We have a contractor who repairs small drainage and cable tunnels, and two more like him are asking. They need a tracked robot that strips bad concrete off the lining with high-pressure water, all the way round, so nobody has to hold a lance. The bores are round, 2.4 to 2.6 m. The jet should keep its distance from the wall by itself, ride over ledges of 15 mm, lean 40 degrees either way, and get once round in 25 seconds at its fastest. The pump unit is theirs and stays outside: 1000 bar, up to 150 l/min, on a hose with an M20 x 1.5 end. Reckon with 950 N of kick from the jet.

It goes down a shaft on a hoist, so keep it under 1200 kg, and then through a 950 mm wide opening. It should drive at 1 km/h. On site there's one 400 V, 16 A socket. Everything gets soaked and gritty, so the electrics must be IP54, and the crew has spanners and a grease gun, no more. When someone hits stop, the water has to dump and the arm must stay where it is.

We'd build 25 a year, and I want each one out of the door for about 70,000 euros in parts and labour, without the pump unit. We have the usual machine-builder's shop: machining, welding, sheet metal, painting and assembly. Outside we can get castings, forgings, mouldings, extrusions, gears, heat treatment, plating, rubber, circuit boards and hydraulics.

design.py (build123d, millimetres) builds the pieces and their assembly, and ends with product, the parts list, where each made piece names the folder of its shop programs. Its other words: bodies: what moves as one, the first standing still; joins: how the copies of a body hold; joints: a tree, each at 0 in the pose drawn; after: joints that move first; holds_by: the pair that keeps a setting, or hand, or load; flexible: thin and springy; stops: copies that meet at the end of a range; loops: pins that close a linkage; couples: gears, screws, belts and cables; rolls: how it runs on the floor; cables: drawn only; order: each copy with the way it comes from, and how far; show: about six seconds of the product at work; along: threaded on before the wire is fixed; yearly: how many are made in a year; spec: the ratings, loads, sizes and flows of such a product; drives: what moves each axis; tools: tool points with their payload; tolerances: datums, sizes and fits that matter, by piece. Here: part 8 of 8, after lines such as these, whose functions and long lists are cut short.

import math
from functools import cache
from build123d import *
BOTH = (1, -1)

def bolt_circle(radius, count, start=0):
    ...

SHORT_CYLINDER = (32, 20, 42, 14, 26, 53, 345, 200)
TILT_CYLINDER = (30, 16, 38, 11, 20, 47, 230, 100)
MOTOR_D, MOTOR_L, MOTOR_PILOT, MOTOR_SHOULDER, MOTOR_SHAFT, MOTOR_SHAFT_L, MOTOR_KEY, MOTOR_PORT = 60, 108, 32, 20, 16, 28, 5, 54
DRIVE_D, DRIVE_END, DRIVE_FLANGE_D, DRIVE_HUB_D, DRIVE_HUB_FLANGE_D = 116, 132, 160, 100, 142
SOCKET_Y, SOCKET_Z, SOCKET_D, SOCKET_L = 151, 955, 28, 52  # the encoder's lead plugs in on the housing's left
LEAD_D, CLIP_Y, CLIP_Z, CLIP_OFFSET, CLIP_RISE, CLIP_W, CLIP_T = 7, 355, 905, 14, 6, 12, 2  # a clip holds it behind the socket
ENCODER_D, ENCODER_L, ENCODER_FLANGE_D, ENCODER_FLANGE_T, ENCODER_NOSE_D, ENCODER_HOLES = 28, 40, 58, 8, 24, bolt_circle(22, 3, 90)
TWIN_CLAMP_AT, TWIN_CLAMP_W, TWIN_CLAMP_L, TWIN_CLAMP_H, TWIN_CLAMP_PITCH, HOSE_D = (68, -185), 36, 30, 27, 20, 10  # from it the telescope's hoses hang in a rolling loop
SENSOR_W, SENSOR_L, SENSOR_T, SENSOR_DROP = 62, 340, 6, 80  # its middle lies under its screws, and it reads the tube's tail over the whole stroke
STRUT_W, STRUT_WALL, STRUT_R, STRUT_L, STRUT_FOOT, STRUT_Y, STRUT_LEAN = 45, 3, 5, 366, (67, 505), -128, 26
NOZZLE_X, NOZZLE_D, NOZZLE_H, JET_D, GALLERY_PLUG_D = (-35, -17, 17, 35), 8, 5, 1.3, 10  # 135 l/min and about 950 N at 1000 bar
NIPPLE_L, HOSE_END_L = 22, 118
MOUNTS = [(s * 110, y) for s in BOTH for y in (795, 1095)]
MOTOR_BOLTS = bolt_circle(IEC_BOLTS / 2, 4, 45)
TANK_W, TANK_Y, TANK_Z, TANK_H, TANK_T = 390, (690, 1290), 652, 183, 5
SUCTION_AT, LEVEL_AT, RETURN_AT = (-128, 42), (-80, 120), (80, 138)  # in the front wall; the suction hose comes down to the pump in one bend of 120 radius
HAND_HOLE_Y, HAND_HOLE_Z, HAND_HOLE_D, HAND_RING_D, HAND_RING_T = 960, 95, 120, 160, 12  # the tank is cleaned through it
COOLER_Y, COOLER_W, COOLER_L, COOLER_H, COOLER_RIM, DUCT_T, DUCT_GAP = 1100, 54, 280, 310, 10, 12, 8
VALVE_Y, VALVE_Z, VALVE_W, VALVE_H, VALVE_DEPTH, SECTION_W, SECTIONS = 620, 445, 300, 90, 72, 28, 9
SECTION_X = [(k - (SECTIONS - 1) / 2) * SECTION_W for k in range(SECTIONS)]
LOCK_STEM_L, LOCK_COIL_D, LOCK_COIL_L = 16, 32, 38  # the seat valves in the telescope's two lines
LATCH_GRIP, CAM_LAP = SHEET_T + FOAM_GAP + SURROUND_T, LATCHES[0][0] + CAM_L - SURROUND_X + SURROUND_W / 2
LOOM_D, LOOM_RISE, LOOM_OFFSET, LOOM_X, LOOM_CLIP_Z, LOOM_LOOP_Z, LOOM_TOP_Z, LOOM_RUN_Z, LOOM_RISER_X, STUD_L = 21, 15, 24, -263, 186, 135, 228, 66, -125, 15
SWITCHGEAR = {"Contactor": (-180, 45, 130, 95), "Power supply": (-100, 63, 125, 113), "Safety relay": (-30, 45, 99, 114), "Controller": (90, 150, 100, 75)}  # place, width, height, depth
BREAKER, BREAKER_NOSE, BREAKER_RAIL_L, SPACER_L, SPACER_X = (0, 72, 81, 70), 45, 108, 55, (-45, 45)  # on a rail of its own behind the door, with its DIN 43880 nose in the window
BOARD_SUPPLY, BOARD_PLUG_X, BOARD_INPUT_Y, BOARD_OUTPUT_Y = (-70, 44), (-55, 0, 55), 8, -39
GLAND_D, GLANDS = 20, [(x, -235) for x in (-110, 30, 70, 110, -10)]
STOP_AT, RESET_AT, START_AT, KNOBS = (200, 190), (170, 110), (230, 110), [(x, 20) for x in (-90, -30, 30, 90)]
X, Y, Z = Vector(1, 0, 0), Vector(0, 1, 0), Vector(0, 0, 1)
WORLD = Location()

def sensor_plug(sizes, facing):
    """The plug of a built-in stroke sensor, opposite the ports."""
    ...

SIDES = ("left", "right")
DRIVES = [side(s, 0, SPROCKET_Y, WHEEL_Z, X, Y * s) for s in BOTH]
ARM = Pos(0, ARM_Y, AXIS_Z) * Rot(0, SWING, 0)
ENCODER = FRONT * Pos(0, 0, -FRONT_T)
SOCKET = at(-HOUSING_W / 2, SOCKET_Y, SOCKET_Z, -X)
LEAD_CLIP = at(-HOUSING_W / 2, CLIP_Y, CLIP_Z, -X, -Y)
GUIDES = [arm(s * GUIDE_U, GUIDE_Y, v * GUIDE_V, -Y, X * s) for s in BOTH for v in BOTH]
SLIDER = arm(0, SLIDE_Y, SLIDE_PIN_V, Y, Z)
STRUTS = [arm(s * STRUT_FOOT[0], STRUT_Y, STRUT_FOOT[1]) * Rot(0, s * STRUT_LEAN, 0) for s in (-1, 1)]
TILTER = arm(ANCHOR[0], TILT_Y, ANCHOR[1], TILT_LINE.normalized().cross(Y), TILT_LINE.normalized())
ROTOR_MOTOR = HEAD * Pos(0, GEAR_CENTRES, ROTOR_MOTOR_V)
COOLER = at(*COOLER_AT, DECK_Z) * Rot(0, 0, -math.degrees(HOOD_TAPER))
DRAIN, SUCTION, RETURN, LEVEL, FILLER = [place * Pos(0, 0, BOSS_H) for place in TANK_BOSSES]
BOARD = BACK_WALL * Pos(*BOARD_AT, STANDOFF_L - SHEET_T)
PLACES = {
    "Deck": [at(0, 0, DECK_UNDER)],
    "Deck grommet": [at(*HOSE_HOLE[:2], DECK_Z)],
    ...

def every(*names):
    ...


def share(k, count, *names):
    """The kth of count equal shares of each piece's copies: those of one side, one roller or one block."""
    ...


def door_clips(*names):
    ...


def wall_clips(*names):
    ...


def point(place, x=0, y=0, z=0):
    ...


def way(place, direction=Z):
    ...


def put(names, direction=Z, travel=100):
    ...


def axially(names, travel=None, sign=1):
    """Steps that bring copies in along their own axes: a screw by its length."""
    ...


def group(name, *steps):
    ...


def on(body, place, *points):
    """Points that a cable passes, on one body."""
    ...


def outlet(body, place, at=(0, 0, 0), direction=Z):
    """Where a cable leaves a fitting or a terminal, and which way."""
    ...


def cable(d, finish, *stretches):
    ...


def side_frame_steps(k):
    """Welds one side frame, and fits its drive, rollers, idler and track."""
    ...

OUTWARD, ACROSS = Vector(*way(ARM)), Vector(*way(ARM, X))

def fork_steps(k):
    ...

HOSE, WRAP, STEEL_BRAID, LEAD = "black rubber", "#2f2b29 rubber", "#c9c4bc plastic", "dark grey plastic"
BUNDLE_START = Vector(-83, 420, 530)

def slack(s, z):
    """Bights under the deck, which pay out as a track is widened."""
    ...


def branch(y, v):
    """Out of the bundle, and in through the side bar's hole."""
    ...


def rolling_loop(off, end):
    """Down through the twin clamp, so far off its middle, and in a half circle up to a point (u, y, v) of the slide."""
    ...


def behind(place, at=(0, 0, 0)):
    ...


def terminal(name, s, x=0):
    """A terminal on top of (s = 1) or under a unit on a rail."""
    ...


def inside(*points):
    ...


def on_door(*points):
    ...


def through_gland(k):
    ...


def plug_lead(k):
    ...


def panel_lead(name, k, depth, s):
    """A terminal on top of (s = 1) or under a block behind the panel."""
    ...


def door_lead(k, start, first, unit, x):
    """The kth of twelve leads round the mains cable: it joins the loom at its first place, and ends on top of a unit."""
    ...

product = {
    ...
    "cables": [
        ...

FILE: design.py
        *[door_lead(8 + k, panel_lead("Speed potentiometer", k, 34, 1) + on_door(*[(x - 24, LOOM_RUN_Z, 138)][:k]), 1 if k else 2, "Controller", 10 * k) for k, (x, _) in enumerate(KNOBS)],
        *[cable(4, LEAD, terminal("Safety relay", -1, 12), inside((-12, -60, 75)), through_gland(4), on("frame", WORLD, (-10, 1270, 345), (-140, 1200, 345), (-176, 1080, 344), (-174, 780, 354), (-138, 700, 358), (-143, 640, 324),
                (-138, 575, 316), (-105, 540, 314), (-60, 538, 314), (20, 530, 318), (50, 500, 350 + 25 * k)), outlet("frame", valve, (LOCK_COIL_D, 0, LOCK_STEM_L + LOCK_COIL_L / 2), X)) for k, valve in enumerate(PLACES["Lock valve"][::-1])],
        *[cable(8, LEAD, terminal("Controller", -1, start), behind(BOARD, (x, BOARD_INPUT_Y, 14))) for start, x in zip((-45, 22, 35), BOARD_PLUG_X)],
        *[cable(8, LEAD, behind(BOARD, (x, BOARD_OUTPUT_Y, 14)), inside((98 + x / 2, -160, 55), (GLANDS[3][0], GLANDS[3][1] + 45, 50))) for x in BOARD_PLUG_X[:2]],
        cable(6, LEAD, terminal("Safety relay", -1), inside((-15, 5, 55)), behind(BOARD, (*BOARD_SUPPLY, 14))),
        cable(12, LEAD, behind(BOARD, (BOARD_PLUG_X[2], BOARD_OUTPUT_Y, 14)), through_gland(3), on("frame", WORLD, (-125, 1280, 335), (-172, 1080, 330), (-172, 780, 340), (-135, 700, 345), (-125, 645, 420), (-130, 640, 525), (-112, 636, 551), (-60, 636, 551), (85, 636, 551)), plug_lead(-2)),
        cable(8, LEAD, on("frame", WORLD, (-135, 700, 345), (-143, 650, 335), (-141, 580, 330), (-112, 546, 328), (-60, 546, 328), (85, 546, 328)), plug_lead(-1)),
        *[cable(5, LEAD, on("frame", WORLD, (SECTION_X[k // 2], *((636, 551), (546, 328))[k % 2])), plug_lead(k)) for k in range(2 * SECTIONS - 2)],
        cable(8, LEAD, terminal("Controller", -1, 55), inside((190, -60, 70)), through_gland(2), on("frame", WORLD, (-62, 1288, 335), (-10, 1268, 325), (110, 1262, 328), (200, 1285, 400)), outlet("frame", COOLER, (-COOLER_W / 2 - 20, COOLER_L / 2 - 10, COOLER_H / 2), Y)),
        cable(LEAD_D, "#d9661e plastic", terminal("Controller", -1, 65), inside((205, -70, 80)), through_gland(1), on("frame", WORLD, (-60, 1295, 322), (-190, 1230, 315), (-195, 760, 318), (-143, 660, 320), (-138, 560, 325), (-95, 505, 335), (-150, 440, 560), (-165, 405, 720)),
              *[outlet("frame", LEAD_CLIP, (CLIP_OFFSET, y, CLIP_RISE), Y) for y in (-CLIP_W, CLIP_W)], on("frame", WORLD, (-165, 310, 960), (-222, 240, 945), (-232, 185, 950)), outlet("frame", SOCKET, (0, 0, SOCKET_L))),
        cable(6, LEAD, outlet("frame", SOCKET, (0, 0, -12), -Z), on("frame", WORLD, (-92, 170, 990), (-70, 195, 1050), (-20, 190, 1095)), outlet("frame", ENCODER, (0, 0, -ENCODER_L - 10), -Z)),
        cable(5, LEAD, on("frame", WORLD, (-95, 505, 335), (-98, 500, 450), (-98, 532, 560), (-88, 590, 745)), outlet("frame", LEVEL, (0, 0, 24))),
        cable(5, LEAD, on("frame", WORLD, (-95, 505, 335), (-35, 450, 310), (-30, 425, 250)), slack(-1, 244), on("frame", WORLD, (-90, 40, 250), (-140, 8, 222)), on("left frame", WORLD, (-175, 50, 190)), outlet("left frame", DRIVES[0], (20, 30, DRIVE_END))),
        cable(5, LEAD, on("frame", WORLD, (-95, 505, 335), (-20, 435, 310), (-5, 420, 240)), slack(1, 244), on("frame", WORLD, (95, 40, 245), (140, 8, 222)), on("right frame", WORLD, (175, 50, 190)), outlet("right frame", DRIVES[1], (20, 30, DRIVE_END))),
        cable(4, LEAD, on("frame", WORLD, (-95, 505, 335), (-88, 470, 420), BUNDLE_START)),
        cable(4, LEAD, branch(13, 0), rolling_loop(TWIN_CLAMP_W / 2 + 2.5, (-10, -40, -432)), outlet("slide", ARM, (-12, -62, -436), (-0.5, -0.85, 0)), on("slide", ARM, (-28, -79, -438), (-50, -95, -439), (-50, -140, -439)),
              outlet("slide", PLACES["Stroke sensor"][0], (-SENSOR_W / 2, 8 - SENSOR_DROP - SENSOR_L / 2, -2.5), -X)),
        cable(4, LEAD, branch(0, 13), on("carrier", ARM, (72, 4, -62), (30, 9, -125), (-30, 9, -150), (-60, -10, -182)), outlet("carrier", SLIDER * sensor_plug(SHORT_CYLINDER, Y))),
        cable(4, LEAD, on("telescope", ARM, (76, -183, 405), (70, -130, 415), (60, -70, 480), (48, -46, 555)), outlet("tilt barrel", TILTER * sensor_plug(TILT_CYLINDER, Z))),
        cable(4, LEAD, on("telescope", ARM, (32, -205, 636), (24, -290, 674)), on("head", ARM, (36, -375, 712), (22, -440, 762)), outlet("head", ROTOR_MOTOR, (0, 0, -MOTOR_L - 12), -Z)),
        # The remote box's cable hangs in a coil
        cable(12, "#9a9a94 plastic", *[outlet("door", PLACES["Gland"][-1], (0, 0, z)) for z in (-10, 24)], on("door", WORLD, (-256, 1568, 418), (-262, 1552, 495), *[(-300 - x, 1530 + 1.6 * k, 630 + z) for k, (x, z) in enumerate((bolt_circle(105, 8, -90) * 2)[:-1])]),
              outlet("door", PLACES["Remote box"][0], (60, 55, 28), Y)),
    ],
    "order": [
        put("Deck-1"), put(every("Frame wall", "Tail brace"), -Z), put(every("Sleeve"), X, 330), put(every("Cross bar"), -Z), put(share(0, 2, "Wall lug"), -X, 30), put(share(1, 2, "Wall lug"), X, 30),
        put(every("Lifting ring"), Z, 10), *axially(share(1, 2, "Keeper"), 10), *axially(share(1, 2, "Keeper screw")),
        put(every("Wear strip"), X, 330), *axially(share(0, 2, "Keeper"), 10), *axially(share(0, 2, "Keeper screw")),
        *[step for k, name in enumerate(SIDES) for step in (
            group(f"{name} widener", put(share(k, 2, "Widening barrel", "Widening rod")), *axially(share(k, 2, "Widening elbow"), 15)), put(f"@{name} widener", -X * BOTH[k], 320),
            group(f"{name} side", *side_frame_steps(k)), put(f"@{name} side", -X * BOTH[k], 450))],
        *axially("Widening pin", 50), *axially("Widening circlip", 6),
        put(every("Post")), *axially("Post foot bolt"), *axially("Deck grommet", 22),
        group("housing", put("Base plate-1"), put("Front plate-1"), put("Housing shell-1", Y, 20), put(every("Housing tab"), Y, 20), *axially("Base grommet", 20), *axially("Gear cover dowel", 12)),
        put("@housing"), *axially(every("Post head bolt")[:-1]), {"put": every("Post head bolt")[-1:], "path": [[0, 0, 45], [0, 90, 0]]},
        put("Swing encoder-1", Y, 320), *axially("Encoder screw"), *axially("Encoder socket", 15), *axially("Socket nut", 10), *axially("Lead clip", 10), *axially("Lead clip screw"),
        put(every("Swing gearbox", "Swing pinion"), Y, 400), *axially("Gearbox screw", 330), *axially("Swing elbow", 15),
        put("Housing gasket-1", Y, 10), put("Housing cover-1", Y, 20), *axially("Housing cover screw"),
        put(every("Slewing bearing outer ring", "Slewing bearing inner ring"), -Y), *axially("Slewing bearing screw"),
        group("hub", put("Hub-1"), *axially("Hub dowel", 22), put("Magnet holder-1", Y, 15), put("Encoder magnet-1", Y, 5)), put("@hub", -Y), put("Gear cover gasket-1", -Y, 120),
        group("gear cover", put("Gear cover-1"), put("Hub seal-1", -Y, 20), *axially("Gear cover plug", 10), *axially("Gear cover nipple", 10)), put("@gear cover", -Y, 130), *axially("Gear cover screw"), *axially("Gear cover vent", 10),
        group("hose support", put("Hose support-1"), put("Hose coil-1"), put("Hose grommet-1", Z, 12), *axially("Bundle clamp", 20), *axially("Bundle clamp screw")), put("@hose support"), *axially("Hose support screw"),
        group("carrier", put("Carrier-1"), put(every("Side bar", "Carrier lug"), -Y, 20)), put("@carrier", -Y), *axially("Carrier screw"),
        *axially("Carrier clamp", 20), *axially("Carrier clamp screw"), *axially("Twin clamp", 20), *axially("Twin clamp screw"),
        *[step for k in range(len(GUIDES)) for step in (
            group(f"guide {k + 1}", put(share(k, 4, "Guide block")), put(share(k, 4, "Guide liner"), way(GUIDES[k], -X), 30), *axially(share(k, 4, "Liner peg"))), put(f"@guide {k + 1}", -Y))],
        *axially("Guide screw"),
        group("slide",
              put("Rail-1"), put("Box-1", -Y), put("Box floor-1", -OUTWARD, 20), put(every("Rail lug"), Y, 20), put("Stroke sensor-1", OUTWARD, 600), *axially("Sensor screw"),
              group("telescope",
                    put("Inner tube-1"), put(every("Nut bar"), -OUTWARD, 65), put("Plug-1", OUTWARD), put(every("Telescope barrel", "Telescope rod"), -OUTWARD, 600), put("Rod pin-1", -Y, 60),
                    group("clevis", put("Clevis base-1"), put(every("Clevis lug"), OUTWARD, 20)), put("@clevis", -OUTWARD, 50), *axially("Clevis pin", 50), *axially("Clevis circlip", 6),
                    *[put(f"Tail shoe-{k + 1}", ACROSS * s, 40) for k, s in enumerate(BOTH)], *axially("Tail shoe sleeve", 30), *axially("Tail shoe screw")),
              put("@telescope", OUTWARD, 700), *axially("Clevis bolt"), group("mouth shoe", put("Mouth shoe-1"), put("Feed ring-1", -Y, 5)), put("@mouth shoe", OUTWARD, 170), *axially("Mouth shoe screw"),
              put("Wiper lip-1", OUTWARD, 120), put("Wiper-1", OUTWARD, 120), *axially("Wiper screw"),
              *axially(every("Box nipple", "Rail nipple"), 10), put(every("Telescope banjo"), Y, 30), *axially("Telescope burst valve", 32),
              put(every("Slide barrel", "Slide rod"), Y, 60), *axially("Slide banjo", 10), *axially("Slide burst valve", 30), *axially(["Slide pin-2"], 50), *axially(["Slide circlip-2"], 6)),
        put("@slide", OUTWARD, 700), *axially(["Slide pin-1"], 50), *axially(["Slide circlip-1"], 6),
        group("extension", put("Extension-1"), put("Extension cap-1", OUTWARD, 10), put("Arm lug-1", -Y, 20), put("Boom-1", -Y, 80), put("Tilt anchor-1", Y, 70), *axially("Boom bush", 30)),
        put("@extension", OUTWARD), *axially("Extension bolt"), *axially("Arm clamp", 20), *axially("Arm clamp screw"),
        group("V", put("Gusset-1"), put(every("Strut"), -Y, 50), *axially("Strut cap", 10, -1),
              *[step for k, name in enumerate(SIDES) for step in (group(f"{name} fork", *fork_steps(k)), put(f"@{name} fork", way(STRUTS[k]), STRUT_L))], *axially("Draw bolt")),
        put("@V", -Y, 350), *axially("Gusset bolt"), *axially("Gusset nut"),
        put("Tilt shaft-1", -Y, 375), put("Tilt lever-1", Y, 50), put("Lever spacer-1", Y, 40), put(every("Tilt barrel", "Tilt rod"), Y, 50), put("Tilt lever-2", Y, 20), put("End washer-1", Y, 10), *axially("End bolt"),
        *axially("Anchor circlip", 6), *axially("Lever pin", 50), *axially("Lever circlip", 6), *axially("Tilt banjo", 10), *axially("Tilt burst valve", 30),

        group("head",
              put("Gear case-1"), put(every("Rotor motor", "Rotor motor shaft"), -OUTWARD, 80), *axially("Rotor motor screw"), put("Motor gear-1", OUTWARD, 30), *axially("Gear washer", 10), *axially("Gear screw"),
              *axially("Lid dowel", 10), put("Tail seal-1", OUTWARD, 65), put("Spindle shim-1", OUTWARD, 55),
              group("spindle", put("Spindle-1"), *axially("Spindle key", 10), put("Spindle gear-1", OUTWARD, 90),
                    put(every("Spindle bearing cup", "Spindle bearing cone"), -OUTWARD, 70), put(every("Thrust bearing cup", "Thrust bearing cone"), OUTWARD, 70)),
              put("@spindle", OUTWARD), put("Case gasket-1", OUTWARD, 70),
              group("lid", put("Case lid-1"), put("Neck-1", OUTWARD, 10), put("Neck seal-1", OUTWARD, 10), *axially("Neck nipple", 10), *axially("Lid plug", 10)),
              put("@lid", OUTWARD, 70), *axially("Lid screw"), put("Flinger-1", OUTWARD, 30),
              group("swivel", put("Swivel block-1"), put("Seal cartridge-1", OUTWARD, 25)), put("@swivel", -OUTWARD, 30), *axially("Swivel screw"),
              *axially("Port nipple", 15), *axially("Rotor elbow", 15),
              group("shroud", put("Shroud floor-1"), put("Shroud wall-1", OUTWARD, 10), put("Skirt-1", OUTWARD, 60)), put("@shroud", OUTWARD, 40), *axially("Shroud screw"),
              group("nozzle bar", put("Nozzle bar-1"), *axially("Gallery plug", 12), *axially("Nozzle", 10), put("Nose ring-1", -OUTWARD, 30)), put("@nozzle bar", OUTWARD, 60), *axially("Nose lock screw", 70),
              group("feeler bracket", put("Feeler bracket-1"), put("Stop block-1", -OUTWARD, 10)),
              group("head plate", put("Head plate-1"), put("Hose stay-1", -Y, 10), put("Hose stand-1", -OUTWARD, 10)), put("@head plate", Y, 60), put("@feeler bracket", Y, 30), *axially("Case screw"), put("Feeler arm-1", Y, 10), *axially("Feeler bolt"), *axially("Stop nut", 10), *axially("Stop screw"),
              put(every("Feeler tyre", "Feeler centre"), Y, 20), *axially("Feeler axle", 35), *axially("Feeler axle bolt"), *axially("Feeler nut", 15)),
        put("@head", -Y, 60), *axially("Head plate bolt"), *axially("Water hose end", 24), *axially("Restraint link", 40), *axially("Restraint screw"),
        put("Hose liner-1", -Y, 30), put("Hose saddle-1", -Y, 30), *axially("Saddle screw"),
        *[put(share(k, len(MOUNTS), "Buffer foot", "Buffer rubber", "Buffer head"), Z, 35) for k in range(len(MOUNTS))], *axially("Buffer nut", 18),
        group("stand", put("Stand foot-1"), put("Stand plate-1"), put(every("Stand rib"), Y, 20)), put("@stand"), *axially("Stand bolt"),
        put(every("Motor", "Motor cowl", "Motor shaft"), Y), put("Coupling-1", -Y, 70), put("Bell housing-1", -Y, 130),
        *[{"put": [bolt], "path": [[0, -60, 0], [math.copysign(100, x), 0, 0]]} for bolt, (x, _) in zip(every("Motor bolt"), MOTOR_BOLTS)],
        *[{"put": [nut], "path": [[0, 20, 0], [math.copysign(20, x), 0, 0], [math.copysign(30, x), 0, 60], [math.copysign(100, x), 0, 0]]} for nut, (x, _) in zip(every("Motor nut"), MOTOR_BOLTS)],
        put(every("Pump", "Pump shaft"), -Y, 50), *axially("Pump screw"), *axially(["Pump elbow-1", "Suction elbow-1"], 140),
        group("valves", put("Valve bracket-1"), put("Valve bank-1", -Y, 20), *axially("Valve plug", 10), *axially("Valve screw"), *axially("Valve banjo", 10), *axially(every("Banjo bolt", "Lock valve"), 30), *axially("Valve end elbow", 15), *axially("Accumulator", 15)),
        put("@valves", -Y), *axially("Valve bracket bolt"), group("cooler", put("Cooler-1"), *axially("Cooler duct", 10), *axially("Cooler elbow", 15)), put("@cooler", X), *axially("Cooler bolt"), put(every("Tank leg")), *axially("Tank leg bolt"),
        group("tank", put("Tank trough-1"), put("Tank front-1", -Y, 10), put("Tank back-1", Y, 10), put("Tank lid-1"), put(every("Tank runner"), -Z, 10), *axially(every("Tank boss", "Tank ring"), 10),
              {"put": ["Strainer-1"], "path": [[0, 20, 0], [0, 0, HAND_HOLE_Z - SUCTION_AT[1]], [0, HAND_HOLE_Y - TANK_Y[0] - 45, 0], [TANK_W, 0, 0]]}, *axially(every("Tank gasket", "Tank cover"), 10), *axially("Tank cover screw"),
              *axially("Level switch", 130), *axially(every("Suction cock", "Drain valve", "Return filter"), 15)),
        put("@tank"), *axially("Tank bolt"), *axially("Filter elbow", 60), *axially("Breather", 15),
        group("cabinet", put("Cabinet-1"), *axially("Board standoff", 15, -1), *axially(every("Rail nut", "Wall nut") + share(1, 2, "Hinge nut"), 5), *axially(wall_clips("Loom stud"), 20, -1),
              put("Cabinet floor-1", -Z, 10), put("Cabinet roof-1", Z, 10), put("Panel frame-1", Y, 12),
              put("Mounting rail-1", Y, 170), *axially("Mounting rail screw"), put(every(*SWITCHGEAR), Y, 170), put("Valve board-1", Y, 170), *axially("Board screw"), *axially(wall_clips("Loom clip", "Loom clip nut"), 20),
              *axially(["Earth tag-4", "Earth washer-3"], 10), *axially(["Earth screw-1"]), *axially(["Earth tag-3", "Earth washer-2", "Earth nut-2"], 15),
              put("Transformer-1", Y, 170), *axially("Transformer screw", 170), *axially(every("Gland")[:-1], 15), *axially(every("Gland nut")[:-1], 170)),
        *axially(every("Deck earth tag", "Deck earth washer"), 10), *axially("Deck earth screw"), put("@cabinet", Y), {"put": every("Cabinet bolt"), "path": [[0, 0, 45], [0, 150, 0]]}, put("Panel gasket-1", Y, 10),
        group("panel", put("Panel-1"), *axially(every("Flange nut", "Panel earth nut") + share(0, 2, "Hinge nut"), 5), *axially(door_clips("Loom stud"), 20, -1), *axially(door_clips("Loom clip", "Loom clip nut"), 20),
              *axially(["Earth screw-2"]), *[step for copy in ("Earth tag-1", "Earth tag-2", "Earth washer-1", "Earth nut-1") for step in axially([copy], 15)],
              *axially("Rail spacer", 10), *axially(share(0, 2, "Spacer screw")),
              group("breaker", put("Breaker rail-1"), put("Earth leakage breaker-1", X, BREAKER_RAIL_L)), put("@breaker", -Y, 80), *axially(share(1, 2, "Spacer screw")),
              put(every("Stop button", "Reset button", "Start button", "Isolator handle", "Speed knob", "Pump socket", "Terminal", "Mains inlet", "Breaker window"), Y, 40), *axially("Flange screw"),
              put(every("Contact block", "Isolator", "Speed potentiometer", "Pump socket block"), -Y, 20), *axially(every("Gland")[-1:], 15), *axially(every("Gland nut")[-1:], 15),
              *[put(share(k, 2, "Latch body", "Latch spindle"), Y, 20) for k in (0, 1)], *axially("Latch nut", 15), *axially("Latch cam", 10, -1), *axially("Latch screw")),
        {"put": ["@panel"], "path": [[CAM_LAP + 0.5, 0, 0], [0, 100, 0]]}, *[put(share(k, 2, "Hinge post", "Hinge leaf"), X, 60) for k in (0, 1)], *axially("Hinge screw"),
        put("Remote box-1", Y, 20), *axially("Eye bolt", 20),
        group("hood", put("Hood left-1"), put("Hood right-1", X, 20), put("Hood top-1"), put(every("Cleat"), -Z, 10), *axially("Hatch nut", 5), *axially("Hood handle", 10), *axially("Handle screw")),
        put("@hood", Z, 580), *axially("Hood screw"), *axially("Hatch", 10), *axially("Hatch screw"),
        put("Belly guard-1", -Z), *axially("Belly screw"),
    ],
    "show": [
        {"move": {"left widening": 90, "right widening": 90, "slide": 60, "telescope": 90, "pump": 720}, "seconds": 1},
        {"move": {"swing": -60, "tilt": 25, "rotor": 720, "pump": 1440}, "seconds": 1.2},
        {"move": {"swing": 75, "tilt": -25, "rotor": 2160, "pump": 2880}, "seconds": 2},
        {"move": {"slide": 0, "telescope": 20, "roll": 160, "pump": 3600}, "seconds": 0.8},
        {"move": {"swing": 0, "slide": 120, "telescope": 200, "tilt": 0, "rotor": 3240, "pump": 4320}, "seconds": 1.5},
    ],
    "rolls": {"along": [0, -1, 0], "wheels": [[f"{name} track", f"Sprocket-{k + 1}"] for k, name in enumerate(SIDES)]},
    # The dowel holes of each pair are drilled and reamed through both pieces, centred and screwed together; the outer piece's are then opened to a slip fit
    "tolerances": {"together": [["Hub", "Carrier"], ["Front plate", "Gear cover"], ["Gear case", "Case lid"]]},
    "spec": {
        "grams": 1060000,
        "volts": 400, "watts": 7500, "ip": 54,
        "loads": [{"on": "Nozzle bar-1", "newtons": 950, "way": list(-OUTWARD)}, {"in": "Swivel block-1", "bar": 1000}],
        "flows": [{"of": "water", "bar": 1000, "in": point(PLACES["Water hose end"][0], z=HOSE_END_L - 3), "out": point(PLACES["Nozzle"][0], z=NOZZLE_H - 1), "bore": 1.2}],
    },
}
